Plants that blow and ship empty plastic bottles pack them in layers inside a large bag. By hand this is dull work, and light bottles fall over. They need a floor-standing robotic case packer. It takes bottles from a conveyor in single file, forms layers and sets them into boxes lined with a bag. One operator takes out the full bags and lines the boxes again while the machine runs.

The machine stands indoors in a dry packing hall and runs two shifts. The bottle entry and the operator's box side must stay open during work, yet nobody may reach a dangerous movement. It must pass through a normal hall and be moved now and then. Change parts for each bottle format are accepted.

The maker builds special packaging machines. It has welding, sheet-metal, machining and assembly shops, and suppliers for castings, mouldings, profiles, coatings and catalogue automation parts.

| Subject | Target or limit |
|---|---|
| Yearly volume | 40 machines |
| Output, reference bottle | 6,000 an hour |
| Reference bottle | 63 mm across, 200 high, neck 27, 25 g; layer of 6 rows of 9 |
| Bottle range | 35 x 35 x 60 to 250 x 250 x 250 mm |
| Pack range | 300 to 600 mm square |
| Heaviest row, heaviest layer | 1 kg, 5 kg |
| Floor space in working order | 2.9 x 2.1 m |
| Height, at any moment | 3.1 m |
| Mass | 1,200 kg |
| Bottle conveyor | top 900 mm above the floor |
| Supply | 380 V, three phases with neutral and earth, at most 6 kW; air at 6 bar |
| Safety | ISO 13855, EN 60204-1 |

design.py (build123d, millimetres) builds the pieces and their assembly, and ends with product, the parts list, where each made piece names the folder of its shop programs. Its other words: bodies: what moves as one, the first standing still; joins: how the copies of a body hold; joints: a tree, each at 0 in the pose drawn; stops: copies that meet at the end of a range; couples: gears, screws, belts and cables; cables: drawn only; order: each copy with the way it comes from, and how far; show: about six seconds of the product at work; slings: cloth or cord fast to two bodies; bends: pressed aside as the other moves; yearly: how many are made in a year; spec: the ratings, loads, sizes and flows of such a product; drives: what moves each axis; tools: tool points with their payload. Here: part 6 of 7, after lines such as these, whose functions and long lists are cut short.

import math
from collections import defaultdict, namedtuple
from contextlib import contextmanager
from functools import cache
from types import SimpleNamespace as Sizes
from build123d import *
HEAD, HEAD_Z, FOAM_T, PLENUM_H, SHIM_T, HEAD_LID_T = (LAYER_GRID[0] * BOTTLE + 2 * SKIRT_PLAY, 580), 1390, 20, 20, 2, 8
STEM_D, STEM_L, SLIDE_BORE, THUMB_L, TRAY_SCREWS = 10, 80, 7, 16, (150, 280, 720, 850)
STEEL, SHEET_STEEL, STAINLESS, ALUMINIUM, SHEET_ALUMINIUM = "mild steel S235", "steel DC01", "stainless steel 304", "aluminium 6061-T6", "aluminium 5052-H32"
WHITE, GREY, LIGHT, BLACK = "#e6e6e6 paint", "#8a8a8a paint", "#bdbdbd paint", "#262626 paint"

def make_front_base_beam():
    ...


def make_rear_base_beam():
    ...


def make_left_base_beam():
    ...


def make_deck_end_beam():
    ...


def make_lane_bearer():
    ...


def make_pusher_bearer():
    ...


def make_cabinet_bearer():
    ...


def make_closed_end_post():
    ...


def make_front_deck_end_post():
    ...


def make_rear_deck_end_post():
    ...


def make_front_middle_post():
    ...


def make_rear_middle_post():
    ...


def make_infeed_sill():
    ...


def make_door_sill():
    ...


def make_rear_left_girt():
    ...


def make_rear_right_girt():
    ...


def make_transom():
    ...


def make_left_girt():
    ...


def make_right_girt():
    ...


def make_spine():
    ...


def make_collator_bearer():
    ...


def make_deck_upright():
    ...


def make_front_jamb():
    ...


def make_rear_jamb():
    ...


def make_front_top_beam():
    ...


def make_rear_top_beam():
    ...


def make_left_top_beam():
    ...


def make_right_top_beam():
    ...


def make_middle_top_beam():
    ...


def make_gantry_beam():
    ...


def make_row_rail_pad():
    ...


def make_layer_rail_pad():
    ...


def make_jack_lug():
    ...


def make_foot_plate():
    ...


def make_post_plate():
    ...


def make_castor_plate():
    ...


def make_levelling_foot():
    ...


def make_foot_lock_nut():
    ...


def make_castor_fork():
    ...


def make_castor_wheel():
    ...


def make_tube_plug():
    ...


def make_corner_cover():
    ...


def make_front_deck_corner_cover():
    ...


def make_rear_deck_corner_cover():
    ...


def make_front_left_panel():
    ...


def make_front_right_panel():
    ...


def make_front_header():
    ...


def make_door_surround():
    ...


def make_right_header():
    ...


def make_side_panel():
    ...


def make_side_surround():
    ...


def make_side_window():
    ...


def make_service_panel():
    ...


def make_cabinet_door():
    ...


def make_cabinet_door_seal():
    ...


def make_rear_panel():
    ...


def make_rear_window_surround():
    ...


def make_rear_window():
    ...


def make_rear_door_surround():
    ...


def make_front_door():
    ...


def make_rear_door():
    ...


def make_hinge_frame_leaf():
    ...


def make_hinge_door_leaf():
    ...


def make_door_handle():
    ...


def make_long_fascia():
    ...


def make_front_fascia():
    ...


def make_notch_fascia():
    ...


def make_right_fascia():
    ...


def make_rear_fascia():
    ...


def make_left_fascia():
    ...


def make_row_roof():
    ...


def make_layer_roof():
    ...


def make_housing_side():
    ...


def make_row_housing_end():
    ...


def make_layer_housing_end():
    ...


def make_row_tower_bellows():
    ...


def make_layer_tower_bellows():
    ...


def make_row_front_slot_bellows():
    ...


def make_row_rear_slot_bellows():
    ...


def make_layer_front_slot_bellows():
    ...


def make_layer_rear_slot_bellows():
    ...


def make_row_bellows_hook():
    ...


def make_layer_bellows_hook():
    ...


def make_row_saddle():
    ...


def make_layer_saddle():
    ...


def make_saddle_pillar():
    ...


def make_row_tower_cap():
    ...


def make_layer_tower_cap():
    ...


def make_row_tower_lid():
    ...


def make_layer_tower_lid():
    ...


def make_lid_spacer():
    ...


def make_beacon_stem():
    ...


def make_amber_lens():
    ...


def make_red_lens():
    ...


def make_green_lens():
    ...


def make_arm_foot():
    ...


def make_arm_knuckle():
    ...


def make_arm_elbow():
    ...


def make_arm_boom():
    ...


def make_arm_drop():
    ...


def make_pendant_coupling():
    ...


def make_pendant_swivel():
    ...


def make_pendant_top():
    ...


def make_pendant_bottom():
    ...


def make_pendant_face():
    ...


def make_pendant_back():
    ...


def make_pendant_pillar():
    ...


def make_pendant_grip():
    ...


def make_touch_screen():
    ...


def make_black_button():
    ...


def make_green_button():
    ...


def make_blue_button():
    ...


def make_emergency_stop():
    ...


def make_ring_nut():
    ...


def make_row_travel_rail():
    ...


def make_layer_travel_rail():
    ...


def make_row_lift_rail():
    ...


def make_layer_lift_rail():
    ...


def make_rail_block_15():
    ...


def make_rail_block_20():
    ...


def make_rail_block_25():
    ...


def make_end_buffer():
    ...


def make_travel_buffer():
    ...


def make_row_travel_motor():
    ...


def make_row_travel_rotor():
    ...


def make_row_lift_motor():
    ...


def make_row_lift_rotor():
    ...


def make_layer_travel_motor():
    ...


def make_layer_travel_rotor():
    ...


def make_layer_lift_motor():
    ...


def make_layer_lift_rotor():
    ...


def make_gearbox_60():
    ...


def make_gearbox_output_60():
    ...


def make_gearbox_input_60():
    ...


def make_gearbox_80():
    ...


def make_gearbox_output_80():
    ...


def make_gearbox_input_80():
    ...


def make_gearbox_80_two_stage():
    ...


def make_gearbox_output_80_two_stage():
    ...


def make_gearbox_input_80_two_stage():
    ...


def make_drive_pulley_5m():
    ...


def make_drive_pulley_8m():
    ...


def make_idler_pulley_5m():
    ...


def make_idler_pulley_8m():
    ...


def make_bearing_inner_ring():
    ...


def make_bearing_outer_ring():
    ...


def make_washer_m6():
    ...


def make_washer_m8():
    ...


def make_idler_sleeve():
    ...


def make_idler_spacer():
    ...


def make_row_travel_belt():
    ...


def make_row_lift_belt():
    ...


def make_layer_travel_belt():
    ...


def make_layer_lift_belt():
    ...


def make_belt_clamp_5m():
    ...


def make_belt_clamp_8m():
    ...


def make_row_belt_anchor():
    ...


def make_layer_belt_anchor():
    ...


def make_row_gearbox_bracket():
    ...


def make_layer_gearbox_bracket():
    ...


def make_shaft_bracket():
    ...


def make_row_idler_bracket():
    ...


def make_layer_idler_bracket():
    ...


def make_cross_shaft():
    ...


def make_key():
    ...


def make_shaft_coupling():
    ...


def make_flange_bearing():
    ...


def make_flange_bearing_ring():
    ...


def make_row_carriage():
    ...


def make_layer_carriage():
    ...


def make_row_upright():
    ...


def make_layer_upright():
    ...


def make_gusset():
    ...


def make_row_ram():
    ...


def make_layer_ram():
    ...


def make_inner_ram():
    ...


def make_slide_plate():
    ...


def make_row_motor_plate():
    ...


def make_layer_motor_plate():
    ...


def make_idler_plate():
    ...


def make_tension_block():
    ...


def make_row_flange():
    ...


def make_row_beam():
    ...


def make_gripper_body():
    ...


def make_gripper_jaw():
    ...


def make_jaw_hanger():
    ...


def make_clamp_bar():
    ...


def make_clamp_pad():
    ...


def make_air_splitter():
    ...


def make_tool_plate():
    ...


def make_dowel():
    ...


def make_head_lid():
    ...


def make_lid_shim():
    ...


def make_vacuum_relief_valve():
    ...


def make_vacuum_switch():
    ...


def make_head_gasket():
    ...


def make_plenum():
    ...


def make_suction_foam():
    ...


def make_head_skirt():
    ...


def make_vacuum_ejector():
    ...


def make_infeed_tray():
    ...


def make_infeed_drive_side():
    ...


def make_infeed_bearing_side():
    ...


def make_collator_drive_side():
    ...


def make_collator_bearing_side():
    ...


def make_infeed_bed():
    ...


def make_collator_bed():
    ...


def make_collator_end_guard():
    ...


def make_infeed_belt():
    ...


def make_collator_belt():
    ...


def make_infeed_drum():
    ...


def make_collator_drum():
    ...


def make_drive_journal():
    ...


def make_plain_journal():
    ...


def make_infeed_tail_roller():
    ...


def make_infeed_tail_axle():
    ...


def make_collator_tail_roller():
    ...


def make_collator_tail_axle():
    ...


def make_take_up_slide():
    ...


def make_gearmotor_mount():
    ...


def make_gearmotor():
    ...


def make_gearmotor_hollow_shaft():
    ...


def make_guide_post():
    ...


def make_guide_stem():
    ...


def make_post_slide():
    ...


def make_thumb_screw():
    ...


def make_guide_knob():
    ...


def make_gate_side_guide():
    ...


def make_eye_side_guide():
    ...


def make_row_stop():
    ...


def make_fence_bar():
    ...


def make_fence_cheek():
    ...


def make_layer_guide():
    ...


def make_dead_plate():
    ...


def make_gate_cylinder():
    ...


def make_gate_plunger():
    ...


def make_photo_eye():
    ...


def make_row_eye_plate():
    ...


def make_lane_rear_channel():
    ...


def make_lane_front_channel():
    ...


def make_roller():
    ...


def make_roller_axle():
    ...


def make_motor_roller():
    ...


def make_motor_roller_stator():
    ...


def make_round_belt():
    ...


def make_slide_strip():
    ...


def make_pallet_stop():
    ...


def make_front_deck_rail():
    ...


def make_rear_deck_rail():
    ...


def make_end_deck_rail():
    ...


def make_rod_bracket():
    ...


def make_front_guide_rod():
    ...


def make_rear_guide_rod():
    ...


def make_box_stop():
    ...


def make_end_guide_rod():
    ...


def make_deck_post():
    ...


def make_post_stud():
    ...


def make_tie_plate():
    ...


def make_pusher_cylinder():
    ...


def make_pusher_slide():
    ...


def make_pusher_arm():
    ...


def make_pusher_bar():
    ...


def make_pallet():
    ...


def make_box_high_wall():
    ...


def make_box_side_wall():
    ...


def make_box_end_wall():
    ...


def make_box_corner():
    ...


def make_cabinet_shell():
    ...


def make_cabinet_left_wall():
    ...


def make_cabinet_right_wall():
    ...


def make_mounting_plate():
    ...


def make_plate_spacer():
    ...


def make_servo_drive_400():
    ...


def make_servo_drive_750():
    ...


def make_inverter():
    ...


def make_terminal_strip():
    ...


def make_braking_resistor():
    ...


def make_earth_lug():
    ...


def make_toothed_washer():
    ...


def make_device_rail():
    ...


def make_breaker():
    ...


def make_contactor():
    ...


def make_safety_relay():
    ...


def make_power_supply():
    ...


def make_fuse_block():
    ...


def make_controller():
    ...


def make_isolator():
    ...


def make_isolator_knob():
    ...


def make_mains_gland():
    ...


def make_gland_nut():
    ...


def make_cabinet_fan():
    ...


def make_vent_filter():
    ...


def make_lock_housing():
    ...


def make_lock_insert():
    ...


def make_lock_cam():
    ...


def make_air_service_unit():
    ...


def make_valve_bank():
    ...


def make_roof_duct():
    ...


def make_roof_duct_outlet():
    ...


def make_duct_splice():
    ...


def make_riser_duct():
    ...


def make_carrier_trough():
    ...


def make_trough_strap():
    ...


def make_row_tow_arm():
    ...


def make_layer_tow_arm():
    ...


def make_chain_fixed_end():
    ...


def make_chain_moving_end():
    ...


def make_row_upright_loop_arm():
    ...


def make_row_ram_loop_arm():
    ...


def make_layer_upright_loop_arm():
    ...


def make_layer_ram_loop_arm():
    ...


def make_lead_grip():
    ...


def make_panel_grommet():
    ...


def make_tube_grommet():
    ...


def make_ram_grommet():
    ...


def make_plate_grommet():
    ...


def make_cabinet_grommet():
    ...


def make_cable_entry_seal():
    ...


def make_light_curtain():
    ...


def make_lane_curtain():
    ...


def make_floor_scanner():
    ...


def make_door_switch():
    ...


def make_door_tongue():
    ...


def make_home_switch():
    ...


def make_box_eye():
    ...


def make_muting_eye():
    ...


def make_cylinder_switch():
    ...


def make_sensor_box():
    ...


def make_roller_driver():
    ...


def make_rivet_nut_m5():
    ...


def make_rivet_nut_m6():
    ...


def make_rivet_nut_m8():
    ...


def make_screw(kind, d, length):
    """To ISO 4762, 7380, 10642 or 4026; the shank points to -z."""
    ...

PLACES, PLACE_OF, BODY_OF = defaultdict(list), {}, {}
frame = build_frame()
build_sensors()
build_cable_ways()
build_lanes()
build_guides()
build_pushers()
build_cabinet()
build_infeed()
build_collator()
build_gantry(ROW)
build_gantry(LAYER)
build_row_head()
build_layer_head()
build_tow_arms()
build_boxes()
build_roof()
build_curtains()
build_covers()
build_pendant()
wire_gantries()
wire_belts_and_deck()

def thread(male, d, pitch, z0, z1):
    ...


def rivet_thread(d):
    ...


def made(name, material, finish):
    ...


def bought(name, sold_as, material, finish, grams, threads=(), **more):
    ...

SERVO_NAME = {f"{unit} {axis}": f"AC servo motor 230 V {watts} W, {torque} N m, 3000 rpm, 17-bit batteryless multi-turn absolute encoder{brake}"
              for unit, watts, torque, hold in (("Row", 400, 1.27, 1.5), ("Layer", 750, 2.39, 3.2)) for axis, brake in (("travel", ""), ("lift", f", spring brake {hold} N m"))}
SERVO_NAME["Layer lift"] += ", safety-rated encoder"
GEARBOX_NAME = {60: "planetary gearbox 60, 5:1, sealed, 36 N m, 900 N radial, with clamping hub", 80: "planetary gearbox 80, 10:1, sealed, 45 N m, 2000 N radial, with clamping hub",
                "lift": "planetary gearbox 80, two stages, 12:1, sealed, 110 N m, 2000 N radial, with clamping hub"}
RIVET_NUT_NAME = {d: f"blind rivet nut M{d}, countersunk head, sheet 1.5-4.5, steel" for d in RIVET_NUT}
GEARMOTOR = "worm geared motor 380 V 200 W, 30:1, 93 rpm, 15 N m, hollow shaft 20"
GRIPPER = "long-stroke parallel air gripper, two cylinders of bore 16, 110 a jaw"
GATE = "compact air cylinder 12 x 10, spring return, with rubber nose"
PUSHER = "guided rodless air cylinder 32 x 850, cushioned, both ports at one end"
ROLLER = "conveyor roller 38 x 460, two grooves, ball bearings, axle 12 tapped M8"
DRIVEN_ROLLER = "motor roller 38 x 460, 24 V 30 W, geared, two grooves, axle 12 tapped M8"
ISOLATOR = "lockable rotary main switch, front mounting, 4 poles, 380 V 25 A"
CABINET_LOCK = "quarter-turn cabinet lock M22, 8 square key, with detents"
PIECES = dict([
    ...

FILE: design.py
    bought("Travel buffer", "urethane stop 40 x 26 with steel sleeve", "TPU", "#c98a2a plastic", 45),
    bought("Row travel motor", SERVO_NAME["Row travel"], "aluminium", "black paint", 950),
    bought("Row travel rotor", SERVO_NAME["Row travel"], "steel", "steel", 330),
    bought("Row lift motor", SERVO_NAME["Row lift"], "aluminium", "black paint", 1350),
    bought("Row lift rotor", SERVO_NAME["Row lift"], "steel", "steel", 330),
    bought("Layer travel motor", SERVO_NAME["Layer travel"], "aluminium", "black paint", 1600),
    bought("Layer travel rotor", SERVO_NAME["Layer travel"], "steel", "steel", 750),
    bought("Layer lift motor", SERVO_NAME["Layer lift"], "aluminium", "black paint", 2250),
    bought("Layer lift rotor", SERVO_NAME["Layer lift"], "steel", "steel", 750),
    bought("Gearbox 60", GEARBOX_NAME[60], "aluminium", "aluminium", 650),
    bought("Gearbox output 60", GEARBOX_NAME[60], "steel", "steel", 280),
    bought("Gearbox input 60", GEARBOX_NAME[60], "steel", "steel", 170),
    bought("Gearbox 80", GEARBOX_NAME[80], "aluminium", "aluminium", 1350),
    bought("Gearbox output 80", GEARBOX_NAME[80], "steel", "steel", 650),
    bought("Gearbox input 80", GEARBOX_NAME[80], "steel", "steel", 350),
    bought("Gearbox 80 two-stage", GEARBOX_NAME["lift"], "aluminium", "aluminium", 1550),
    bought("Gearbox output 80 two-stage", GEARBOX_NAME["lift"], "steel", "steel", 720),
    bought("Gearbox input 80 two-stage", GEARBOX_NAME["lift"], "steel", "steel", 450),
    bought("Drive pulley 5M", "timing pulley HTD 5M, 30 teeth, long hub, bore 14 with keyway", "aluminium", "aluminium", 100),
    bought("Drive pulley 8M", "timing pulley HTD 8M, 20 teeth, bore 20 with keyway", "steel", "blackened steel", 320),
    bought("Idler pulley 5M", "toothed idler HTD 5M, 30 teeth, seats 28", "aluminium", "aluminium", 60),
    bought("Idler pulley 8M", "toothed idler HTD 8M, 20 teeth, seats 28", "aluminium", "aluminium", 85),
    ("Bearing inner ring", {"bought": "BEARING 6001"}),
    ("Bearing outer ring", {"bought": "BEARING 6001"}),
    ("Washer M6", {"bought": "ISO7089 M6"}),
    ("Washer M8", {"bought": "ISO7089 M8"}),
    made("Idler sleeve", "steel C45", "blackened steel"),
    made("Idler spacer", "steel C45", "blackened steel"),
    bought("Row travel belt", "timing belt HTD 5M, 15 wide, steel cords, 3110 long", "rubber", "black rubber", 190, flexible=True),
    bought("Row lift belt", "timing belt HTD 5M, 15 wide, steel cords, 1590 long", "rubber", "black rubber", 97, flexible=True),
    bought("Layer travel belt", "timing belt HTD 8M, 20 wide, steel cords, 3120 long", "rubber", "black rubber", 410, flexible=True),
    bought("Layer lift belt", "timing belt HTD 8M, 20 wide, steel cords, 2352 long", "rubber", "black rubber", 310, flexible=True),
    bought("Belt clamp 5M", "toothed clamp plate HTD 5M, 15 wide", "aluminium", "aluminium", 65),
    bought("Belt clamp 8M", "toothed clamp plate HTD 8M, 20 wide", "aluminium", "aluminium", 68),
    made("Row belt anchor", ALUMINIUM, "aluminium"),
    made("Layer belt anchor", ALUMINIUM, "aluminium"),
    made("Row gearbox bracket", STEEL, "zinc steel"),
    made("Layer gearbox bracket", STEEL, "zinc steel"),
    made("Shaft bracket", STEEL, "zinc steel"),
    made("Row idler bracket", STEEL, "zinc steel"),
    made("Layer idler bracket", STEEL, "zinc steel"),
    made("Cross shaft", "steel C45", "blackened steel"),
    bought("Key", "parallel key DIN 6885 A 6 x 6 x 22", "steel", "steel", 6),
    bought("Shaft coupling", "backlash-free spacer coupling 45 x 100, bores 20 with keyways, 60 N m", "aluminium", "aluminium", 230),
    bought("Flange bearing", "oval flanged bearing unit UCFL204", "cast iron", "dark grey paint", 388),
    bought("Flange bearing ring", "oval flanged bearing unit UCFL204", "bearing steel", "steel", 72),
    made("Row carriage", ALUMINIUM, "aluminium"),
    made("Layer carriage", ALUMINIUM, "aluminium"),
    made("Row upright", ALUMINIUM, "aluminium"),
    made("Layer upright", ALUMINIUM, "aluminium"),
    made("Gusset", ALUMINIUM, "aluminium"),
    made("Row ram", ALUMINIUM, "aluminium"),
    made("Layer ram", ALUMINIUM, "aluminium"),
    made("Inner ram", ALUMINIUM, "aluminium"),
    made("Slide plate", ALUMINIUM, "aluminium"),
    made("Row motor plate", ALUMINIUM, "aluminium"),
    made("Layer motor plate", ALUMINIUM, "aluminium"),
    made("Idler plate", ALUMINIUM, "aluminium"),
    made("Tension block", ALUMINIUM, "aluminium"),
    made("Row flange", ALUMINIUM, "aluminium"),
    made("Row beam", "aluminium 6063-T6", "#8c8c90 paint"),
    bought("Gripper body", GRIPPER, "aluminium", "aluminium", 1000),
    bought("Gripper jaw", GRIPPER, "aluminium", "aluminium", 150),
    made("Jaw hanger", ALUMINIUM, "aluminium"),
    made("Clamp bar", ALUMINIUM, "aluminium"),
    made("Clamp pad", "rubber", "grey rubber"),
    bought("Air splitter", "push-in manifold, two channels, 6 mm tube", "PBT-GF30", "black plastic", 90),
    made("Tool plate", ALUMINIUM, "aluminium"),
    ("Dowel", {"bought": "ISO2338 8x20"}),
    made("Head lid", ALUMINIUM, "black anodised aluminium"),
    bought("Lid shim", "shim ring DIN 988 6 x 12 x 2", "steel", "steel", 1.3),
    bought("Vacuum relief valve", "vacuum relief valve M16 x 1.5 with sealing ring, 20 to 200 mbar", "aluminium", "aluminium", 45, threads=[thread(True, 16, 1.5, -HEAD_LID_T, 0)]),
    bought("Vacuum switch", "vacuum switch M10 with sealing ring, 0 to 100 mbar, 24 V 0.5 W, M8 plug", "PA6", "black plastic", 20, threads=[thread(True, 10, 1.5, -HEAD_LID_T, 0)]),
    made("Head gasket", "foam", "dark grey foam"),
    made("Plenum", ALUMINIUM, "aluminium"),
    made("Suction foam", "foam", "dark grey foam"),
    made("Head skirt", SHEET_ALUMINIUM, WHITE),
    bought("Vacuum ejector", "multi-stage vacuum ejector with silencer and sealed base, 6 bar, 300 L/min", "aluminium", "black plastic", 900),
    made("Infeed tray", STEEL, BLACK),
    made("Infeed drive side", STEEL, BLACK),
    made("Infeed bearing side", STEEL, BLACK),
    made("Collator drive side", STEEL, LIGHT),
    made("Collator bearing side", STEEL, LIGHT),
    made("Infeed bed", SHEET_STEEL, "blackened steel"),
    made("Collator bed", STAINLESS, "stainless steel"),
    made("Collator end guard", SHEET_STEEL, LIGHT),
    bought("Infeed belt", "PU accumulating belt 140 x 2, low friction, black, spliced in place", "rubber", "black rubber", 480, flexible=True),
    bought("Collator belt", "PU accumulating belt 610 x 2, low friction, blue, spliced in place", "rubber", "#2f3278 rubber", 3900, flexible=True),
    made("Infeed drum", STEEL, "zinc steel"),
    made("Collator drum", STEEL, "zinc steel"),
    made("Drive journal", STEEL, "zinc steel"),
    made("Plain journal", STEEL, "zinc steel"),
    bought("Infeed tail roller", "crowned belt roller 50 x 150, axle 12 tapped M8", "steel", "black steel", 350),
    bought("Infeed tail axle", "crowned belt roller 50 x 150, axle 12 tapped M8", "steel", "zinc steel", 150),
    bought("Collator tail roller", "crowned belt roller 50 x 618, axle 12 tapped M8", "steel", "zinc steel", 1200),
    bought("Collator tail axle", "crowned belt roller 50 x 618, axle 12 tapped M8", "steel", "zinc steel", 560),
    made("Take-up slide", STEEL, "zinc steel"),
    made("Gearmotor mount", STEEL, "zinc steel"),
    bought("Gearmotor", GEARMOTOR, "aluminium", "dark grey paint", 6200),
    bought("Gearmotor hollow shaft", GEARMOTOR, "steel", "steel", 380),
    made("Guide post", ALUMINIUM, "aluminium"),
    made("Guide stem", STEEL, "blackened steel"),
    made("Post slide", STAINLESS, "stainless steel"),
    bought("Thumb screw", "knurled thumb screw M5 x 16", "steel", "black steel", 12, threads=[thread(True, 5, 0.8, -THUMB_L, 0)]),
    bought("Guide knob", "mushroom knob 25, M5 insert", "PA6", "black plastic", 10),
    made("Gate side guide", "HDPE", "black plastic"),
    made("Eye side guide", "HDPE", "black plastic"),
    made("Row stop", "acetal (POM)", "black plastic"),
    made("Fence bar", ALUMINIUM, "aluminium"),
    made("Fence cheek", ALUMINIUM, "aluminium"),
    made("Layer guide", ALUMINIUM, "aluminium"),
    made("Dead plate", "acetal (POM)", "black plastic"),
    bought("Gate cylinder", GATE, "aluminium", "black anodised aluminium", 70),
    bought("Gate plunger", GATE, "stainless steel", "black steel", 15),
    bought("Photo eye", "diffuse photoelectric sensor, 24 V 0.5 W, M8 plug", "ABS", "black plastic", 20),
    made("Row eye plate", STEEL, "zinc steel"),
    made("Lane rear channel", STEEL, "#707070 paint"),
    made("Lane front channel", STEEL, "#707070 paint"),
    bought("Roller", ROLLER, "stainless steel", "stainless steel", 640),
    bought("Roller axle", ROLLER, "steel", "zinc steel", 410),
    bought("Motor roller", DRIVEN_ROLLER, "stainless steel", "stainless steel", 800),
    bought("Motor roller stator", DRIVEN_ROLLER, "steel", "zinc steel", 1000),
    bought("Round belt", "round belt 4 mm, polyurethane, 370 long", "rubber", "dark grey rubber", 6, flexible=True),
    made("Slide strip", "acetal (POM)", "#666666 plastic"),
    made("Pallet stop", "acetal (POM)", "#666666 plastic"),
    made("Front deck rail", ALUMINIUM, "aluminium"),
    made("Rear deck rail", ALUMINIUM, "aluminium"),
    made("End deck rail", ALUMINIUM, "aluminium"),
    made("Rod bracket", STAINLESS, "stainless steel"),
    made("Front guide rod", STAINLESS, "stainless steel"),
    made("Rear guide rod", STAINLESS, "stainless steel"),
    made("Box stop", "acetal (POM)", "#666666 plastic"),
    made("End guide rod", STAINLESS, "stainless steel"),
    made("Deck post", STAINLESS, "stainless steel"),
    ("Post stud", {"bought": "ROD M10x30"}),
    made("Tie plate", STAINLESS, "stainless steel"),
    bought("Pusher cylinder", PUSHER, "aluminium", "#77746f paint", 4600),
    bought("Pusher slide", PUSHER, "aluminium", "aluminium", 600),
    made("Pusher arm", ALUMINIUM, "aluminium"),
    made("Pusher bar", "steel C45", "zinc steel"),
    made("Pallet", "HDPE", "#b4b4b4 plastic"),
    made("Box high wall", SHEET_ALUMINIUM, LIGHT),
    made("Box side wall", SHEET_ALUMINIUM, LIGHT),
    made("Box end wall", SHEET_ALUMINIUM, LIGHT),
    made("Box corner", SHEET_ALUMINIUM, LIGHT),
    made("Cabinet shell", SHEET_STEEL, GREY),
    made("Cabinet left wall", SHEET_STEEL, GREY),
    made("Cabinet right wall", SHEET_STEEL, GREY),
    made("Mounting plate", "galvanised steel DX51D", "zinc steel"),
    made("Plate spacer", ALUMINIUM, "aluminium"),
    bought("Servo drive 400", "servo drive 230 V 400 W, 2.8 A, 9 A peak, safe torque off, dynamic brake, built-in braking resistor, 24 V logic, brake output", "ABS", "dark grey plastic", 900),
    bought("Servo drive 750", "servo drive 230 V 750 W, 5.5 A, 17 A peak, safe torque off, safely limited speed, dynamic brake, 24 V logic, brake output", "ABS", "dark grey plastic", 1300),
    bought("Inverter", "frequency inverter 380 V 400 W, 1.5 A, safe torque off", "ABS", "grey plastic", 1100),
    bought("Terminal strip", "terminal block module, 96 ways in four tiers with earth bar, 500 V 24 A", "PA6", "grey plastic", 450),
    bought("Braking resistor", "braking resistor 50 ohm in an aluminium case, with thermal switch", "aluminium", "aluminium", 220),
    bought("Earth lug", "ring terminal M5, 6 mm2", "copper", "tin", 2),
    bought("Toothed washer", "toothed lock washer DIN 6798 A 5.3", "steel", "zinc steel", 0.3),
    bought("Device rail", "top-hat rail EN 60715 35 x 7.5, 600 long", "steel", "zinc steel", 200),
    bought("Breaker", "circuit breaker, 4 poles, 380 V 10 A", "PA6", "white plastic", 480),
    bought("Contactor", "contactor, 4 poles, 380 V 18 A, coil 24 V", "PA6", "dark grey plastic", 380),
    bought("Safety relay", "configurable safety relay 24 V, 24 inputs, with muting, monitored reset and delayed outputs", "PA6", "yellow plastic", 350),
    bought("Power supply", "power supply 230 V to 24 V 10 A, 240 W", "PC", "grey plastic", 1000),
    bought("Fuse block", "fuse terminal block 24 V, four fuses of 4 A and three of 2 A", "PA6", "grey plastic", 120),
    bought("Controller", "motion PLC 24 V, four axes, 24 inputs, 16 outputs", "ABS", "dark grey plastic", 800),
    bought("Isolator", ISOLATOR, "PA6", "yellow plastic", 210),
    bought("Isolator knob", ISOLATOR, "PA6", "red plastic", 30),
    bought("Mains gland", "cable gland M25 for 9 to 17 mm", "PA6", "grey plastic", 22, threads=[thread(True, 25, 1.5, -10, 0)]),
    bought("Gland nut", "gland lock nut M25", "PA6", "grey plastic", 4, threads=[thread(False, 25, 1.5, -6, 0)]),
    bought("Cabinet fan", "fan 120 x 25, 24 V 4 W", "PBT-GF30", "black plastic", 160),
    bought("Vent filter", "louvred filter grille with mat, 130 x 130, IP54", "ABS", "grey plastic", 70),
    bought("Lock housing", CABINET_LOCK, "zinc", "chrome", 30, threads=[thread(True, 22, 1.5, -14, -0.5)]),
    bought("Lock insert", CABINET_LOCK, "zinc", "chrome", 14),
    bought("Lock cam", "cranked cam 36 for a quarter-turn lock, 8 square", "steel", "zinc steel", 28),
    bought("Air service unit", "filter regulator with dump valve 24 V, G1/2, 10 bar", "aluminium", "grey paint", 900),
    bought("Valve bank", "valve terminal, five 5/2 solenoid valves 24 V 1 W, three with sealed 1.8 bar regulators, G1/8", "aluminium", "aluminium", 1100),
    made("Roof duct", "galvanised steel DX51D", "zinc steel"),
    made("Roof duct outlet", "galvanised steel DX51D", "zinc steel"),
    made("Duct splice", "galvanised steel DX51D", "zinc steel"),
    made("Riser duct", SHEET_STEEL, BLACK),
    made("Carrier trough", SHEET_STEEL, WHITE),
    made("Trough strap", STEEL, BLACK),
    made("Row tow arm", STEEL, "zinc steel"),
    made("Layer tow arm", STEEL, "zinc steel"),
    bought("Chain fixed end", "foot bracket with tie comb for an energy chain 38 x 17", "PA6-GF30", "black plastic", 22),
    bought("Chain moving end", "flange bracket with tie comb for an energy chain 38 x 17", "PA6-GF30", "black plastic", 30),
    made("Row upright loop arm", SHEET_ALUMINIUM, "aluminium"),
    made("Row ram loop arm", SHEET_ALUMINIUM, "aluminium"),
    made("Layer upright loop arm", SHEET_ALUMINIUM, "aluminium"),
    made("Layer ram loop arm", SHEET_ALUMINIUM, "aluminium"),
    bought("Lead grip", "split rubber strain-relief grommet for a 25 mm hole, four leads, 3 mm panel", "rubber", "black rubber", 4, flexible=True),
    bought("Panel grommet", "rubber grommet for a 25 mm hole, 25 x 19, 1.5 mm panel", "rubber", "black rubber", 3, flexible=True),
    bought("Tube grommet", "rubber grommet for a 25 mm hole, 25 x 19, 4 mm panel", "rubber", "black rubber", 4, flexible=True),
    bought("Ram grommet", "rubber grommet for a 25 mm hole, 25 x 19, 6 mm panel", "rubber", "black rubber", 4, flexible=True),
    bought("Plate grommet", "rubber grommet for a 30 mm hole, 30 x 24, 3 mm panel", "rubber", "black rubber", 4, flexible=True),
    bought("Cabinet grommet", "rubber grommet for a 50 mm hole, 50 x 44, 3 mm panel", "rubber", "black rubber", 7, flexible=True),
    bought("Cable entry seal", "rubber membrane cable entry 158 x 48 for 2 mm sheet, IP54", "rubber", "black rubber", 25, flexible=True),
    bought("Light curtain", "slim safety light curtain bar, 750 high, 14 mm resolution, 24 V 2 W", "PC", "black plastic", 300),
    bought("Lane curtain", "slim safety light curtain bar, 500 high, 14 mm resolution, 24 V 2 W", "PC", "black plastic", 210),
    bought("Floor scanner", "safety laser scanner, 3 m field, 24 V 4 W", "PC", "black plastic", 600),
    bought("Door switch", "safety switch with solenoid guard lock, 1000 N, 24 V 3 W", "PA6", "black plastic", 220),
    bought("Door tongue", "coded tongue for a guard lock, two M4 threads", "zinc", "black paint", 40),
    bought("Home switch", "flat inductive proximity switch, 24 V, 8 mm range on all metals", "PA6", "yellow plastic", 25),
    bought("Box eye", "diffuse photoelectric sensor, side mounting, 24 V 0.5 W, M8 plug", "ABS", "black plastic", 20),
    bought("Muting eye", "diffuse photoelectric sensor, 30 mm range with background suppression, 24 V 0.5 W, M8 plug", "ABS", "black plastic", 20),
    bought("Cylinder switch", "magnetic cylinder sensor, two teachable points, 24 V 0.3 W", "PA6", "black plastic", 4),
    bought("Sensor box", "passive sensor distribution box, ten M8 sockets, 24 V 2 A", "PA6", "black plastic", 140),
    bought("Roller driver", "motor roller driver card in its case, 24 V 4 A", "ABS", "black plastic", 150),
    bought("Rivet nut M5", RIVET_NUT_NAME[5], "steel", "zinc steel", 2, threads=[rivet_thread(5)]),
    bought("Rivet nut M6", RIVET_NUT_NAME[6], "steel", "zinc steel", 4, threads=[rivet_thread(6)]),
    bought("Rivet nut M8", RIVET_NUT_NAME[8], "steel", "zinc steel", 6, threads=[rivet_thread(8)]),
])

if __name__ == "__main__":
    assembly = Compound(children=[
        PLACES["Front base beam"][0] * make_front_base_beam(),  # Front base beam-1
        PLACES["Rear base beam"][0] * make_rear_base_beam(),  # Rear base beam-1
        PLACES["Left base beam"][0] * make_left_base_beam(),  # Left base beam-1
        PLACES["Deck end beam"][0] * make_deck_end_beam(),  # Deck end beam-1
        *[place * make_lane_bearer() for place in PLACES["Lane bearer"]],  # Lane bearer
        *[place * make_pusher_bearer() for place in PLACES["Pusher bearer"]],  # Pusher bearer
        PLACES["Cabinet bearer"][0] * make_cabinet_bearer(),  # Cabinet bearer-1
        *[place * make_closed_end_post() for place in PLACES["Closed end post"]],  # Closed end post
        PLACES["Front deck end post"][0] * make_front_deck_end_post(),  # Front deck end post-1
        PLACES["Rear deck end post"][0] * make_rear_deck_end_post(),  # Rear deck end post-1
        PLACES["Front middle post"][0] * make_front_middle_post(),  # Front middle post-1
        PLACES["Rear middle post"][0] * make_rear_middle_post(),  # Rear middle post-1
        PLACES["Infeed sill"][0] * make_infeed_sill(),  # Infeed sill-1
        PLACES["Door sill"][0] * make_door_sill(),  # Door sill-1
        PLACES["Rear left girt"][0] * make_rear_left_girt(),  # Rear left girt-1
        PLACES["Rear right girt"][0] * make_rear_right_girt(),  # Rear right girt-1
        PLACES["Transom"][0] * make_transom(),  # Transom-1
        PLACES["Left girt"][0] * make_left_girt(),  # Left girt-1
        PLACES["Right girt"][0] * make_right_girt(),  # Right girt-1
        PLACES["Spine"][0] * make_spine(),  # Spine-1
        *[place * make_collator_bearer() for place in PLACES["Collator bearer"]],  # Collator bearer
        PLACES["Deck upright"][0] * make_deck_upright(),  # Deck upright-1
        PLACES["Front jamb"][0] * make_front_jamb(),  # Front jamb-1
        PLACES["Rear jamb"][0] * make_rear_jamb(),  # Rear jamb-1
        PLACES["Front top beam"][0] * make_front_top_beam(),  # Front top beam-1
        PLACES["Rear top beam"][0] * make_rear_top_beam(),  # Rear top beam-1
        PLACES["Left top beam"][0] * make_left_top_beam(),  # Left top beam-1
        PLACES["Right top beam"][0] * make_right_top_beam(),  # Right top beam-1
        PLACES["Middle top beam"][0] * make_middle_top_beam(),  # Middle top beam-1
        *[place * make_gantry_beam() for place in PLACES["Gantry beam"]],  # Gantry beam
        *[place * make_row_rail_pad() for place in PLACES["Row rail pad"]],  # Row rail pad
        *[place * make_layer_rail_pad() for place in PLACES["Layer rail pad"]],  # Layer rail pad
        *[place * make_jack_lug() for place in PLACES["Jack lug"]],  # Jack lug
        *[place * make_foot_plate() for place in PLACES["Foot plate"]],  # Foot plate
        *[place * make_post_plate() for place in PLACES["Post plate"]],  # Post plate
        *[place * make_castor_plate() for place in PLACES["Castor plate"]],  # Castor plate
        *[place * make_levelling_foot() for place in PLACES["Levelling foot"]],  # Levelling foot
        *[place * make_foot_lock_nut() for place in PLACES["Foot lock nut"]],  # Foot lock nut
        *[place * make_castor_fork() for place in PLACES["Castor fork"]],  # Castor fork

        *[place * make_castor_wheel() for place in PLACES["Castor wheel"]],  # Castor wheel
        *[place * make_tube_plug() for place in PLACES["Tube plug"]],  # Tube plug
        *[place * make_corner_cover() for place in PLACES["Corner cover"]],  # Corner cover
        PLACES["Front deck corner cover"][0] * make_front_deck_corner_cover(),  # Front deck corner cover-1
        PLACES["Rear deck corner cover"][0] * make_rear_deck_corner_cover(),  # Rear deck corner cover-1
        PLACES["Front left panel"][0] * make_front_left_panel(),  # Front left panel-1
        PLACES["Front right panel"][0] * make_front_right_panel(),  # Front right panel-1
        PLACES["Front header"][0] * make_front_header(),  # Front header-1
        PLACES["Door surround"][0] * make_door_surround(),  # Door surround-1
        PLACES["Right header"][0] * make_right_header(),  # Right header-1
        *[place * make_side_panel() for place in PLACES["Side panel"]],  # Side panel
        PLACES["Side surround"][0] * make_side_surround(),  # Side surround-1
        PLACES["Side window"][0] * make_side_window(),  # Side window-1
        PLACES["Service panel"][0] * make_service_panel(),  # Service panel-1
        PLACES["Cabinet door"][0] * make_cabinet_door(),  # Cabinet door-1
        PLACES["Cabinet door seal"][0] * make_cabinet_door_seal(),  # Cabinet door seal-1
        PLACES["Rear panel"][0] * make_rear_panel(),  # Rear panel-1
        PLACES["Rear window surround"][0] * make_rear_window_surround(),  # Rear window surround-1
        PLACES["Rear window"][0] * make_rear_window(),  # Rear window-1
        PLACES["Rear door surround"][0] * make_rear_door_surround(),  # Rear door surround-1
        PLACES["Front door"][0] * make_front_door(),  # Front door-1
        *[place * make_rear_door() for place in PLACES["Rear door"]],  # Rear door
        *[place * make_hinge_frame_leaf() for place in PLACES["Hinge frame leaf"]],  # Hinge frame leaf
        *[place * make_hinge_door_leaf() for place in PLACES["Hinge door leaf"]],  # Hinge door leaf
        *[place * make_door_handle() for place in PLACES["Door handle"]],  # Door handle
        *[place * make_long_fascia() for place in PLACES["Long fascia"]],  # Long fascia
        PLACES["Front fascia"][0] * make_front_fascia(),  # Front fascia-1
        PLACES["Notch fascia"][0] * make_notch_fascia(),  # Notch fascia-1
        PLACES["Right fascia"][0] * make_right_fascia(),  # Right fascia-1
        PLACES["Rear fascia"][0] * make_rear_fascia(),  # Rear fascia-1
        PLACES["Left fascia"][0] * make_left_fascia(),  # Left fascia-1
        PLACES["Row roof"][0] * make_row_roof(),  # Row roof-1
        PLACES["Layer roof"][0] * make_layer_roof(),  # Layer roof-1
        *[place * make_housing_side() for place in PLACES["Housing side"]],  # Housing side
        *[place * make_row_housing_end() for place in PLACES["Row housing end"]],  # Row housing end
        *[place * make_layer_housing_end() for place in PLACES["Layer housing end"]],  # Layer housing end
        PLACES["Row tower bellows"][0] * make_row_tower_bellows(),  # Row tower bellows-1
        PLACES["Layer tower bellows"][0] * make_layer_tower_bellows(),  # Layer tower bellows-1
        PLACES["Row front slot bellows"][0] * make_row_front_slot_bellows(),  # Row front slot bellows-1
        PLACES["Row rear slot bellows"][0] * make_row_rear_slot_bellows(),  # Row rear slot bellows-1
        PLACES["Layer front slot bellows"][0] * make_layer_front_slot_bellows(),  # Layer front slot bellows-1
        PLACES["Layer rear slot bellows"][0] * make_layer_rear_slot_bellows(),  # Layer rear slot bellows-1
        *[place * make_row_bellows_hook() for place in PLACES["Row bellows hook"]],  # Row bellows hook
        *[place * make_layer_bellows_hook() for place in PLACES["Layer bellows hook"]],  # Layer bellows hook
        PLACES["Row saddle"][0] * make_row_saddle(),  # Row saddle-1
        PLACES["Layer saddle"][0] * make_layer_saddle(),  # Layer saddle-1
        *[place * make_saddle_pillar() for place in PLACES["Saddle pillar"]],  # Saddle pillar
        PLACES["Row tower cap"][0] * make_row_tower_cap(),  # Row tower cap-1
        PLACES["Layer tower cap"][0] * make_layer_tower_cap(),  # Layer tower cap-1
        PLACES["Row tower lid"][0] * make_row_tower_lid(),  # Row tower lid-1
        PLACES["Layer tower lid"][0] * make_layer_tower_lid(),  # Layer tower lid-1
        *[place * make_lid_spacer() for place in PLACES["Lid spacer"]],  # Lid spacer
        PLACES["Beacon stem"][0] * make_beacon_stem(),  # Beacon stem-1
        PLACES["Amber lens"][0] * make_amber_lens(),  # Amber lens-1
        PLACES["Red lens"][0] * make_red_lens(),  # Red lens-1
        PLACES["Green lens"][0] * make_green_lens(),  # Green lens-1
        PLACES["Arm foot"][0] * make_arm_foot(),  # Arm foot-1
        PLACES["Arm knuckle"][0] * make_arm_knuckle(),  # Arm knuckle-1
        PLACES["Arm elbow"][0] * make_arm_elbow(),  # Arm elbow-1
        PLACES["Arm boom"][0] * make_arm_boom(),  # Arm boom-1
        PLACES["Arm drop"][0] * make_arm_drop(),  # Arm drop-1
        PLACES["Pendant coupling"][0] * make_pendant_coupling(),  # Pendant coupling-1
        PLACES["Pendant swivel"][0] * make_pendant_swivel(),  # Pendant swivel-1
        PLACES["Pendant top"][0] * make_pendant_top(),  # Pendant top-1
        PLACES["Pendant bottom"][0] * make_pendant_bottom(),  # Pendant bottom-1
        PLACES["Pendant face"][0] * make_pendant_face(),  # Pendant face-1
        PLACES["Pendant back"][0] * make_pendant_back(),  # Pendant back-1
        *[place * make_pendant_pillar() for place in PLACES["Pendant pillar"]],  # Pendant pillar
        *[place * make_pendant_grip() for place in PLACES["Pendant grip"]],  # Pendant grip
        PLACES["Touch screen"][0] * make_touch_screen(),  # Touch screen-1
        PLACES["Black button"][0] * make_black_button(),  # Black button-1
        PLACES["Green button"][0] * make_green_button(),  # Green button-1
        PLACES["Blue button"][0] * make_blue_button(),  # Blue button-1
        *[place * make_emergency_stop() for place in PLACES["Emergency stop"]],  # Emergency stop
        *[place * make_ring_nut() for place in PLACES["Ring nut"]],  # Ring nut
        *[place * make_row_travel_rail() for place in PLACES["Row travel rail"]],  # Row travel rail
        *[place * make_layer_travel_rail() for place in PLACES["Layer travel rail"]],  # Layer travel rail
        *[place * make_row_lift_rail() for place in PLACES["Row lift rail"]],  # Row lift rail
        *[place * make_layer_lift_rail() for place in PLACES["Layer lift rail"]],  # Layer lift rail
        *[place * make_rail_block_15() for place in PLACES["Rail block 15"]],  # Rail block 15
        *[place * make_rail_block_20() for place in PLACES["Rail block 20"]],  # Rail block 20
        *[place * make_rail_block_25() for place in PLACES["Rail block 25"]],  # Rail block 25
        *[place * make_end_buffer() for place in PLACES["End buffer"]],  # End buffer
        *[place * make_travel_buffer() for place in PLACES["Travel buffer"]],  # Travel buffer
        PLACES["Row travel motor"][0] * make_row_travel_motor(),  # Row travel motor-1
        PLACES["Row travel rotor"][0] * make_row_travel_rotor(),  # Row travel rotor-1
        PLACES["Row lift motor"][0] * make_row_lift_motor(),  # Row lift motor-1
        PLACES["Row lift rotor"][0] * make_row_lift_rotor(),  # Row lift rotor-1
        PLACES["Layer travel motor"][0] * make_layer_travel_motor(),  # Layer travel motor-1
        PLACES["Layer travel rotor"][0] * make_layer_travel_rotor(),  # Layer travel rotor-1
        PLACES["Layer lift motor"][0] * make_layer_lift_motor(),  # Layer lift motor-1
        PLACES["Layer lift rotor"][0] * make_layer_lift_rotor(),  # Layer lift rotor-1
        *[place * make_gearbox_60() for place in PLACES["Gearbox 60"]],  # Gearbox 60
        *[place * make_gearbox_output_60() for place in PLACES["Gearbox output 60"]],  # Gearbox output 60
        *[place * make_gearbox_input_60() for place in PLACES["Gearbox input 60"]],  # Gearbox input 60
        PLACES["Gearbox 80"][0] * make_gearbox_80(),  # Gearbox 80-1
        PLACES["Gearbox output 80"][0] * make_gearbox_output_80(),  # Gearbox output 80-1
        PLACES["Gearbox input 80"][0] * make_gearbox_input_80(),  # Gearbox input 80-1
        PLACES["Gearbox 80 two-stage"][0] * make_gearbox_80_two_stage(),  # Gearbox 80 two-stage-1
        PLACES["Gearbox output 80 two-stage"][0] * make_gearbox_output_80_two_stage(),  # Gearbox output 80 two-stage-1
        PLACES["Gearbox input 80 two-stage"][0] * make_gearbox_input_80_two_stage(),  # Gearbox input 80 two-stage-1
        *[place * make_drive_pulley_5m() for place in PLACES["Drive pulley 5M"]],  # Drive pulley 5M
        *[place * make_drive_pulley_8m() for place in PLACES["Drive pulley 8M"]],  # Drive pulley 8M
        *[place * make_idler_pulley_5m() for place in PLACES["Idler pulley 5M"]],  # Idler pulley 5M
        *[place * make_idler_pulley_8m() for place in PLACES["Idler pulley 8M"]],  # Idler pulley 8M
        *[place * make_bearing_inner_ring() for place in PLACES["Bearing inner ring"]],  # Bearing inner ring
        *[place * make_bearing_outer_ring() for place in PLACES["Bearing outer ring"]],  # Bearing outer ring
        *[place * make_washer_m6() for place in PLACES["Washer M6"]],  # Washer M6
        *[place * make_washer_m8() for place in PLACES["Washer M8"]],  # Washer M8
        *[place * make_idler_sleeve() for place in PLACES["Idler sleeve"]],  # Idler sleeve
        *[place * make_idler_spacer() for place in PLACES["Idler spacer"]],  # Idler spacer
        PLACES["Row travel belt"][0] * make_row_travel_belt(),  # Row travel belt-1
        PLACES["Row lift belt"][0] * make_row_lift_belt(),  # Row lift belt-1
        *[place * make_layer_travel_belt() for place in PLACES["Layer travel belt"]],  # Layer travel belt
        PLACES["Layer lift belt"][0] * make_layer_lift_belt(),  # Layer lift belt-1
        *[place * make_belt_clamp_5m() for place in PLACES["Belt clamp 5M"]],  # Belt clamp 5M
        *[place * make_belt_clamp_8m() for place in PLACES["Belt clamp 8M"]],  # Belt clamp 8M
        PLACES["Row belt anchor"][0] * make_row_belt_anchor(),  # Row belt anchor-1
        *[place * make_layer_belt_anchor() for place in PLACES["Layer belt anchor"]],  # Layer belt anchor
        PLACES["Row gearbox bracket"][0] * make_row_gearbox_bracket(),  # Row gearbox bracket-1
        PLACES["Layer gearbox bracket"][0] * make_layer_gearbox_bracket(),  # Layer gearbox bracket-1
        *[place * make_shaft_bracket() for place in PLACES["Shaft bracket"]],  # Shaft bracket
        PLACES["Row idler bracket"][0] * make_row_idler_bracket(),  # Row idler bracket-1
        *[place * make_layer_idler_bracket() for place in PLACES["Layer idler bracket"]],  # Layer idler bracket
        PLACES["Cross shaft"][0] * make_cross_shaft(),  # Cross shaft-1
        *[place * make_key() for place in PLACES["Key"]],  # Key
        PLACES["Shaft coupling"][0] * make_shaft_coupling(),  # Shaft coupling-1
        *[place * make_flange_bearing() for place in PLACES["Flange bearing"]],  # Flange bearing
        *[place * make_flange_bearing_ring() for place in PLACES["Flange bearing ring"]],  # Flange bearing ring
        PLACES["Row carriage"][0] * make_row_carriage(),  # Row carriage-1
        PLACES["Layer carriage"][0] * make_layer_carriage(),  # Layer carriage-1
        PLACES["Row upright"][0] * make_row_upright(),  # Row upright-1
        PLACES["Layer upright"][0] * make_layer_upright(),  # Layer upright-1
        *[place * make_gusset() for place in PLACES["Gusset"]],  # Gusset
        PLACES["Row ram"][0] * make_row_ram(),  # Row ram-1
        PLACES["Layer ram"][0] * make_layer_ram(),  # Layer ram-1
        PLACES["Inner ram"][0] * make_inner_ram(),  # Inner ram-1
        PLACES["Slide plate"][0] * make_slide_plate(),  # Slide plate-1
        PLACES["Row motor plate"][0] * make_row_motor_plate(),  # Row motor plate-1
        PLACES["Layer motor plate"][0] * make_layer_motor_plate(),  # Layer motor plate-1
        *[place * make_idler_plate() for place in PLACES["Idler plate"]],  # Idler plate
        *[place * make_tension_block() for place in PLACES["Tension block"]],  # Tension block
        PLACES["Row flange"][0] * make_row_flange(),  # Row flange-1
        PLACES["Row beam"][0] * make_row_beam(),  # Row beam-1
        *[place * make_gripper_body() for place in PLACES["Gripper body"]],  # Gripper body
        *[place * make_gripper_jaw() for place in PLACES["Gripper jaw"]],  # Gripper jaw
        *[place * make_jaw_hanger() for place in PLACES["Jaw hanger"]],  # Jaw hanger
        *[place * make_clamp_bar() for place in PLACES["Clamp bar"]],  # Clamp bar
        *[place * make_clamp_pad() for place in PLACES["Clamp pad"]],  # Clamp pad
        PLACES["Air splitter"][0] * make_air_splitter(),  # Air splitter-1
        PLACES["Tool plate"][0] * make_tool_plate(),  # Tool plate-1
        *[place * make_dowel() for place in PLACES["Dowel"]],  # Dowel
        PLACES["Head lid"][0] * make_head_lid(),  # Head lid-1
        *[place * make_lid_shim() for place in PLACES["Lid shim"]],  # Lid shim
        PLACES["Vacuum relief valve"][0] * make_vacuum_relief_valve(),  # Vacuum relief valve-1
        PLACES["Vacuum switch"][0] * make_vacuum_switch(),  # Vacuum switch-1
        PLACES["Head gasket"][0] * make_head_gasket(),  # Head gasket-1
        PLACES["Plenum"][0] * make_plenum(),  # Plenum-1
        PLACES["Suction foam"][0] * make_suction_foam(),  # Suction foam-1
        *[place * make_head_skirt() for place in PLACES["Head skirt"]],  # Head skirt
        PLACES["Vacuum ejector"][0] * make_vacuum_ejector(),  # Vacuum ejector-1
        PLACES["Infeed tray"][0] * make_infeed_tray(),  # Infeed tray-1
        PLACES["Infeed drive side"][0] * make_infeed_drive_side(),  # Infeed drive side-1
        PLACES["Infeed bearing side"][0] * make_infeed_bearing_side(),  # Infeed bearing side-1
        PLACES["Collator drive side"][0] * make_collator_drive_side(),  # Collator drive side-1
        PLACES["Collator bearing side"][0] * make_collator_bearing_side(),  # Collator bearing side-1
        PLACES["Infeed bed"][0] * make_infeed_bed(),  # Infeed bed-1
        PLACES["Collator bed"][0] * make_collator_bed(),  # Collator bed-1
        PLACES["Collator end guard"][0] * make_collator_end_guard(),  # Collator end guard-1
        PLACES["Infeed belt"][0] * make_infeed_belt(),  # Infeed belt-1
        PLACES["Collator belt"][0] * make_collator_belt(),  # Collator belt-1
        PLACES["Infeed drum"][0] * make_infeed_drum(),  # Infeed drum-1
        PLACES["Collator drum"][0] * make_collator_drum(),  # Collator drum-1
        *[place * make_drive_journal() for place in PLACES["Drive journal"]],  # Drive journal
        *[place * make_plain_journal() for place in PLACES["Plain journal"]],  # Plain journal
        PLACES["Infeed tail roller"][0] * make_infeed_tail_roller(),  # Infeed tail roller-1
        PLACES["Infeed tail axle"][0] * make_infeed_tail_axle(),  # Infeed tail axle-1
        PLACES["Collator tail roller"][0] * make_collator_tail_roller(),  # Collator tail roller-1
        PLACES["Collator tail axle"][0] * make_collator_tail_axle(),  # Collator tail axle-1
        *[place * make_take_up_slide() for place in PLACES["Take-up slide"]],  # Take-up slide
        *[place * make_gearmotor_mount() for place in PLACES["Gearmotor mount"]],  # Gearmotor mount
        *[place * make_gearmotor() for place in PLACES["Gearmotor"]],  # Gearmotor
        *[place * make_gearmotor_hollow_shaft() for place in PLACES["Gearmotor hollow shaft"]],  # Gearmotor hollow shaft
        *[place * make_guide_post() for place in PLACES["Guide post"]],  # Guide post
        *[place * make_guide_stem() for place in PLACES["Guide stem"]],  # Guide stem
        *[place * make_post_slide() for place in PLACES["Post slide"]],  # Post slide
        *[place * make_thumb_screw() for place in PLACES["Thumb screw"]],  # Thumb screw
        *[place * make_guide_knob() for place in PLACES["Guide knob"]],  # Guide knob
        PLACES["Gate side guide"][0] * make_gate_side_guide(),  # Gate side guide-1
        PLACES["Eye side guide"][0] * make_eye_side_guide(),  # Eye side guide-1
        PLACES["Row stop"][0] * make_row_stop(),  # Row stop-1
        *[place * make_fence_bar() for place in PLACES["Fence bar"]],  # Fence bar
        *[place * make_fence_cheek() for place in PLACES["Fence cheek"]],  # Fence cheek
        *[place * make_layer_guide() for place in PLACES["Layer guide"]],  # Layer guide
        PLACES["Dead plate"][0] * make_dead_plate(),  # Dead plate-1
        PLACES["Gate cylinder"][0] * make_gate_cylinder(),  # Gate cylinder-1
        PLACES["Gate plunger"][0] * make_gate_plunger(),  # Gate plunger-1
        *[place * make_photo_eye() for place in PLACES["Photo eye"]],  # Photo eye
        PLACES["Row eye plate"][0] * make_row_eye_plate(),  # Row eye plate-1
        *[place * make_lane_rear_channel() for place in PLACES["Lane rear channel"]],  # Lane rear channel
        *[place * make_lane_front_channel() for place in PLACES["Lane front channel"]],  # Lane front channel
        *[place * make_roller() for place in PLACES["Roller"]],  # Roller
        *[place * make_roller_axle() for place in PLACES["Roller axle"]],  # Roller axle
        *[place * make_motor_roller() for place in PLACES["Motor roller"]],  # Motor roller
        *[place * make_motor_roller_stator() for place in PLACES["Motor roller stator"]],  # Motor roller stator
        *[place * make_round_belt() for place in PLACES["Round belt"]],  # Round belt
        *[place * make_slide_strip() for place in PLACES["Slide strip"]],  # Slide strip
        *[place * make_pallet_stop() for place in PLACES["Pallet stop"]],  # Pallet stop
        PLACES["Front deck rail"][0] * make_front_deck_rail(),  # Front deck rail-1
        PLACES["Rear deck rail"][0] * make_rear_deck_rail(),  # Rear deck rail-1
        PLACES["End deck rail"][0] * make_end_deck_rail(),  # End deck rail-1
        *[place * make_rod_bracket() for place in PLACES["Rod bracket"]],  # Rod bracket
        *[place * make_front_guide_rod() for place in PLACES["Front guide rod"]],  # Front guide rod
        *[place * make_rear_guide_rod() for place in PLACES["Rear guide rod"]],  # Rear guide rod
        *[place * make_box_stop() for place in PLACES["Box stop"]],  # Box stop
        *[place * make_end_guide_rod() for place in PLACES["End guide rod"]],  # End guide rod
        *[place * make_deck_post() for place in PLACES["Deck post"]],  # Deck post
        *[place * make_post_stud() for place in PLACES["Post stud"]],  # Post stud
        PLACES["Tie plate"][0] * make_tie_plate(),  # Tie plate-1
        *[place * make_pusher_cylinder() for place in PLACES["Pusher cylinder"]],  # Pusher cylinder
        *[place * make_pusher_slide() for place in PLACES["Pusher slide"]],  # Pusher slide
        *[place * make_pusher_arm() for place in PLACES["Pusher arm"]],  # Pusher arm
        *[place * make_pusher_bar() for place in PLACES["Pusher bar"]],  # Pusher bar
        *[place * make_pallet() for place in PLACES["Pallet"]],  # Pallet
        *[place * make_box_high_wall() for place in PLACES["Box high wall"]],  # Box high wall
        *[place * make_box_side_wall() for place in PLACES["Box side wall"]],  # Box side wall
        *[place * make_box_end_wall() for place in PLACES["Box end wall"]],  # Box end wall
        *[place * make_box_corner() for place in PLACES["Box corner"]],  # Box corner
        PLACES["Cabinet shell"][0] * make_cabinet_shell(),  # Cabinet shell-1
        PLACES["Cabinet left wall"][0] * make_cabinet_left_wall(),  # Cabinet left wall-1
        PLACES["Cabinet right wall"][0] * make_cabinet_right_wall(),  # Cabinet right wall-1
        PLACES["Mounting plate"][0] * make_mounting_plate(),  # Mounting plate-1
        *[place * make_plate_spacer() for place in PLACES["Plate spacer"]],  # Plate spacer
        *[place * make_servo_drive_400() for place in PLACES["Servo drive 400"]],  # Servo drive 400
        *[place * make_servo_drive_750() for place in PLACES["Servo drive 750"]],  # Servo drive 750
        *[place * make_inverter() for place in PLACES["Inverter"]],  # Inverter
        PLACES["Terminal strip"][0] * make_terminal_strip(),  # Terminal strip-1
        PLACES["Braking resistor"][0] * make_braking_resistor(),  # Braking resistor-1
        *[place * make_earth_lug() for place in PLACES["Earth lug"]],  # Earth lug
        *[place * make_toothed_washer() for place in PLACES["Toothed washer"]],  # Toothed washer
        PLACES["Device rail"][0] * make_device_rail(),  # Device rail-1
        PLACES["Breaker"][0] * make_breaker(),  # Breaker-1
        *[place * make_contactor() for place in PLACES["Contactor"]],  # Contactor
        PLACES["Safety relay"][0] * make_safety_relay(),  # Safety relay-1
        PLACES["Power supply"][0] * make_power_supply(),  # Power supply-1
        PLACES["Fuse block"][0] * make_fuse_block(),  # Fuse block-1
        PLACES["Controller"][0] * make_controller(),  # Controller-1
        PLACES["Isolator"][0] * make_isolator(),  # Isolator-1
        PLACES["Isolator knob"][0] * make_isolator_knob(),  # Isolator knob-1
        PLACES["Mains gland"][0] * make_mains_gland(),  # Mains gland-1
        PLACES["Gland nut"][0] * make_gland_nut(),  # Gland nut-1
        PLACES["Cabinet fan"][0] * make_cabinet_fan(),  # Cabinet fan-1
        *[place * make_vent_filter() for place in PLACES["Vent filter"]],  # Vent filter
        *[place * make_lock_housing() for place in PLACES["Lock housing"]],  # Lock housing
        *[place * make_lock_insert() for place in PLACES["Lock insert"]],  # Lock insert
        *[place * make_lock_cam() for place in PLACES["Lock cam"]],  # Lock cam
        PLACES["Air service unit"][0] * make_air_service_unit(),  # Air service unit-1
        PLACES["Valve bank"][0] * make_valve_bank(),  # Valve bank-1
        PLACES["Roof duct"][0] * make_roof_duct(),  # Roof duct-1
        PLACES["Roof duct outlet"][0] * make_roof_duct_outlet(),  # Roof duct outlet-1
        PLACES["Duct splice"][0] * make_duct_splice(),  # Duct splice-1
        PLACES["Riser duct"][0] * make_riser_duct(),  # Riser duct-1
        PLACES["Carrier trough"][0] * make_carrier_trough(),  # Carrier trough-1
        *[place * make_trough_strap() for place in PLACES["Trough strap"]],  # Trough strap
        PLACES["Row tow arm"][0] * make_row_tow_arm(),  # Row tow arm-1
        PLACES["Layer tow arm"][0] * make_layer_tow_arm(),  # Layer tow arm-1
        *[place * make_chain_fixed_end() for place in PLACES["Chain fixed end"]],  # Chain fixed end
        *[place * make_chain_moving_end() for place in PLACES["Chain moving end"]],  # Chain moving end
        PLACES["Row upright loop arm"][0] * make_row_upright_loop_arm(),  # Row upright loop arm-1
        PLACES["Row ram loop arm"][0] * make_row_ram_loop_arm(),  # Row ram loop arm-1
        PLACES["Layer upright loop arm"][0] * make_layer_upright_loop_arm(),  # Layer upright loop arm-1
        PLACES["Layer ram loop arm"][0] * make_layer_ram_loop_arm(),  # Layer ram loop arm-1
        *[place * make_lead_grip() for place in PLACES["Lead grip"]],  # Lead grip
        *[place * make_panel_grommet() for place in PLACES["Panel grommet"]],  # Panel grommet
        *[place * make_tube_grommet() for place in PLACES["Tube grommet"]],  # Tube grommet
        *[place * make_ram_grommet() for place in PLACES["Ram grommet"]],  # Ram grommet
        PLACES["Plate grommet"][0] * make_plate_grommet(),  # Plate grommet-1
        PLACES["Cabinet grommet"][0] * make_cabinet_grommet(),  # Cabinet grommet-1
        PLACES["Cable entry seal"][0] * make_cable_entry_seal(),  # Cable entry seal-1
        *[place * make_light_curtain() for place in PLACES["Light curtain"]],  # Light curtain
        *[place * make_lane_curtain() for place in PLACES["Lane curtain"]],  # Lane curtain
        PLACES["Floor scanner"][0] * make_floor_scanner(),  # Floor scanner-1
        *[place * make_door_switch() for place in PLACES["Door switch"]],  # Door switch
        *[place * make_door_tongue() for place in PLACES["Door tongue"]],  # Door tongue
        *[place * make_home_switch() for place in PLACES["Home switch"]],  # Home switch
        *[place * make_box_eye() for place in PLACES["Box eye"]],  # Box eye
        *[place * make_muting_eye() for place in PLACES["Muting eye"]],  # Muting eye
        *[place * make_cylinder_switch() for place in PLACES["Cylinder switch"]],  # Cylinder switch
        *[place * make_sensor_box() for place in PLACES["Sensor box"]],  # Sensor box
        *[place * make_roller_driver() for place in PLACES["Roller driver"]],  # Roller driver
        *[place * make_rivet_nut_m5() for place in PLACES["Rivet nut M5"]],  # Rivet nut M5
        *[place * make_rivet_nut_m6() for place in PLACES["Rivet nut M6"]],  # Rivet nut M6
        *[place * make_rivet_nut_m8() for place in PLACES["Rivet nut M8"]],  # Rivet nut M8
        *[place * make_screw("Button", 4, 6) for place in PLACES["Button screw M4x6"]],  # Button screw M4x6
        *[place * make_screw("Button", 4, 8) for place in PLACES["Button screw M4x8"]],  # Button screw M4x8
        *[place * make_screw("Button", 4, 10) for place in PLACES["Button screw M4x10"]],  # Button screw M4x10
        *[place * make_screw("Button", 4, 12) for place in PLACES["Button screw M4x12"]],  # Button screw M4x12
        *[place * make_screw("Button", 4, 35) for place in PLACES["Button screw M4x35"]],  # Button screw M4x35
        *[place * make_screw("Button", 5, 6) for place in PLACES["Button screw M5x6"]],  # Button screw M5x6
        *[place * make_screw("Button", 5, 8) for place in PLACES["Button screw M5x8"]],  # Button screw M5x8
        *[place * make_screw("Button", 5, 10) for place in PLACES["Button screw M5x10"]],  # Button screw M5x10
        *[place * make_screw("Button", 5, 12) for place in PLACES["Button screw M5x12"]],  # Button screw M5x12
        *[place * make_screw("Button", 5, 16) for place in PLACES["Button screw M5x16"]],  # Button screw M5x16
        *[place * make_screw("Button", 5, 20) for place in PLACES["Button screw M5x20"]],  # Button screw M5x20
        *[place * make_screw("Button", 5, 40) for place in PLACES["Button screw M5x40"]],  # Button screw M5x40
        *[place * make_screw("Button", 6, 12) for place in PLACES["Button screw M6x12"]],  # Button screw M6x12
        *[place * make_screw("Button", 6, 16) for place in PLACES["Button screw M6x16"]],  # Button screw M6x16
        *[place * make_screw("Button", 6, 20) for place in PLACES["Button screw M6x20"]],  # Button screw M6x20
        *[place * make_screw("Button", 6, 25) for place in PLACES["Button screw M6x25"]],  # Button screw M6x25
        *[place * make_screw("Button", 8, 16) for place in PLACES["Button screw M8x16"]],  # Button screw M8x16
        *[place * make_screw("Button", 8, 20) for place in PLACES["Button screw M8x20"]],  # Button screw M8x20
        *[place * make_screw("Button", 8, 25) for place in PLACES["Button screw M8x25"]],  # Button screw M8x25
        *[place * make_screw("Cap", 3, 8) for place in PLACES["Cap screw M3x8"]],  # Cap screw M3x8
        *[place * make_screw("Cap", 3, 12) for place in PLACES["Cap screw M3x12"]],  # Cap screw M3x12
        *[place * make_screw("Cap", 3, 16) for place in PLACES["Cap screw M3x16"]],  # Cap screw M3x16
        *[place * make_screw("Cap", 3, 20) for place in PLACES["Cap screw M3x20"]],  # Cap screw M3x20
        *[place * make_screw("Cap", 3, 45) for place in PLACES["Cap screw M3x45"]],  # Cap screw M3x45
        *[place * make_screw("Cap", 4, 12) for place in PLACES["Cap screw M4x12"]],  # Cap screw M4x12
        *[place * make_screw("Cap", 4, 16) for place in PLACES["Cap screw M4x16"]],  # Cap screw M4x16
        *[place * make_screw("Cap", 4, 30) for place in PLACES["Cap screw M4x30"]],  # Cap screw M4x30
        *[place * make_screw("Cap", 4, 35) for place in PLACES["Cap screw M4x35"]],  # Cap screw M4x35
        *[place * make_screw("Cap", 5, 12) for place in PLACES["Cap screw M5x12"]],  # Cap screw M5x12
        *[place * make_screw("Cap", 5, 16) for place in PLACES["Cap screw M5x16"]],  # Cap screw M5x16
        *[place * make_screw("Cap", 5, 20) for place in PLACES["Cap screw M5x20"]],  # Cap screw M5x20
        *[place * make_screw("Cap", 5, 30) for place in PLACES["Cap screw M5x30"]],  # Cap screw M5x30
        *[place * make_screw("Cap", 5, 55) for place in PLACES["Cap screw M5x55"]],  # Cap screw M5x55
        *[place * make_screw("Cap", 5, 65) for place in PLACES["Cap screw M5x65"]],  # Cap screw M5x65
        *[place * make_screw("Cap", 6, 10) for place in PLACES["Cap screw M6x10"]],  # Cap screw M6x10
        *[place * make_screw("Cap", 6, 12) for place in PLACES["Cap screw M6x12"]],  # Cap screw M6x12
        *[place * make_screw("Cap", 6, 16) for place in PLACES["Cap screw M6x16"]],  # Cap screw M6x16
        *[place * make_screw("Cap", 6, 20) for place in PLACES["Cap screw M6x20"]],  # Cap screw M6x20
        *[place * make_screw("Cap", 6, 25) for place in PLACES["Cap screw M6x25"]],  # Cap screw M6x25
        *[place * make_screw("Cap", 6, 30) for place in PLACES["Cap screw M6x30"]],  # Cap screw M6x30
        *[place * make_screw("Cap", 6, 50) for place in PLACES["Cap screw M6x50"]],  # Cap screw M6x50
        *[place * make_screw("Cap", 6, 90) for place in PLACES["Cap screw M6x90"]],  # Cap screw M6x90
        *[place * make_screw("Cap", 8, 16) for place in PLACES["Cap screw M8x16"]],  # Cap screw M8x16
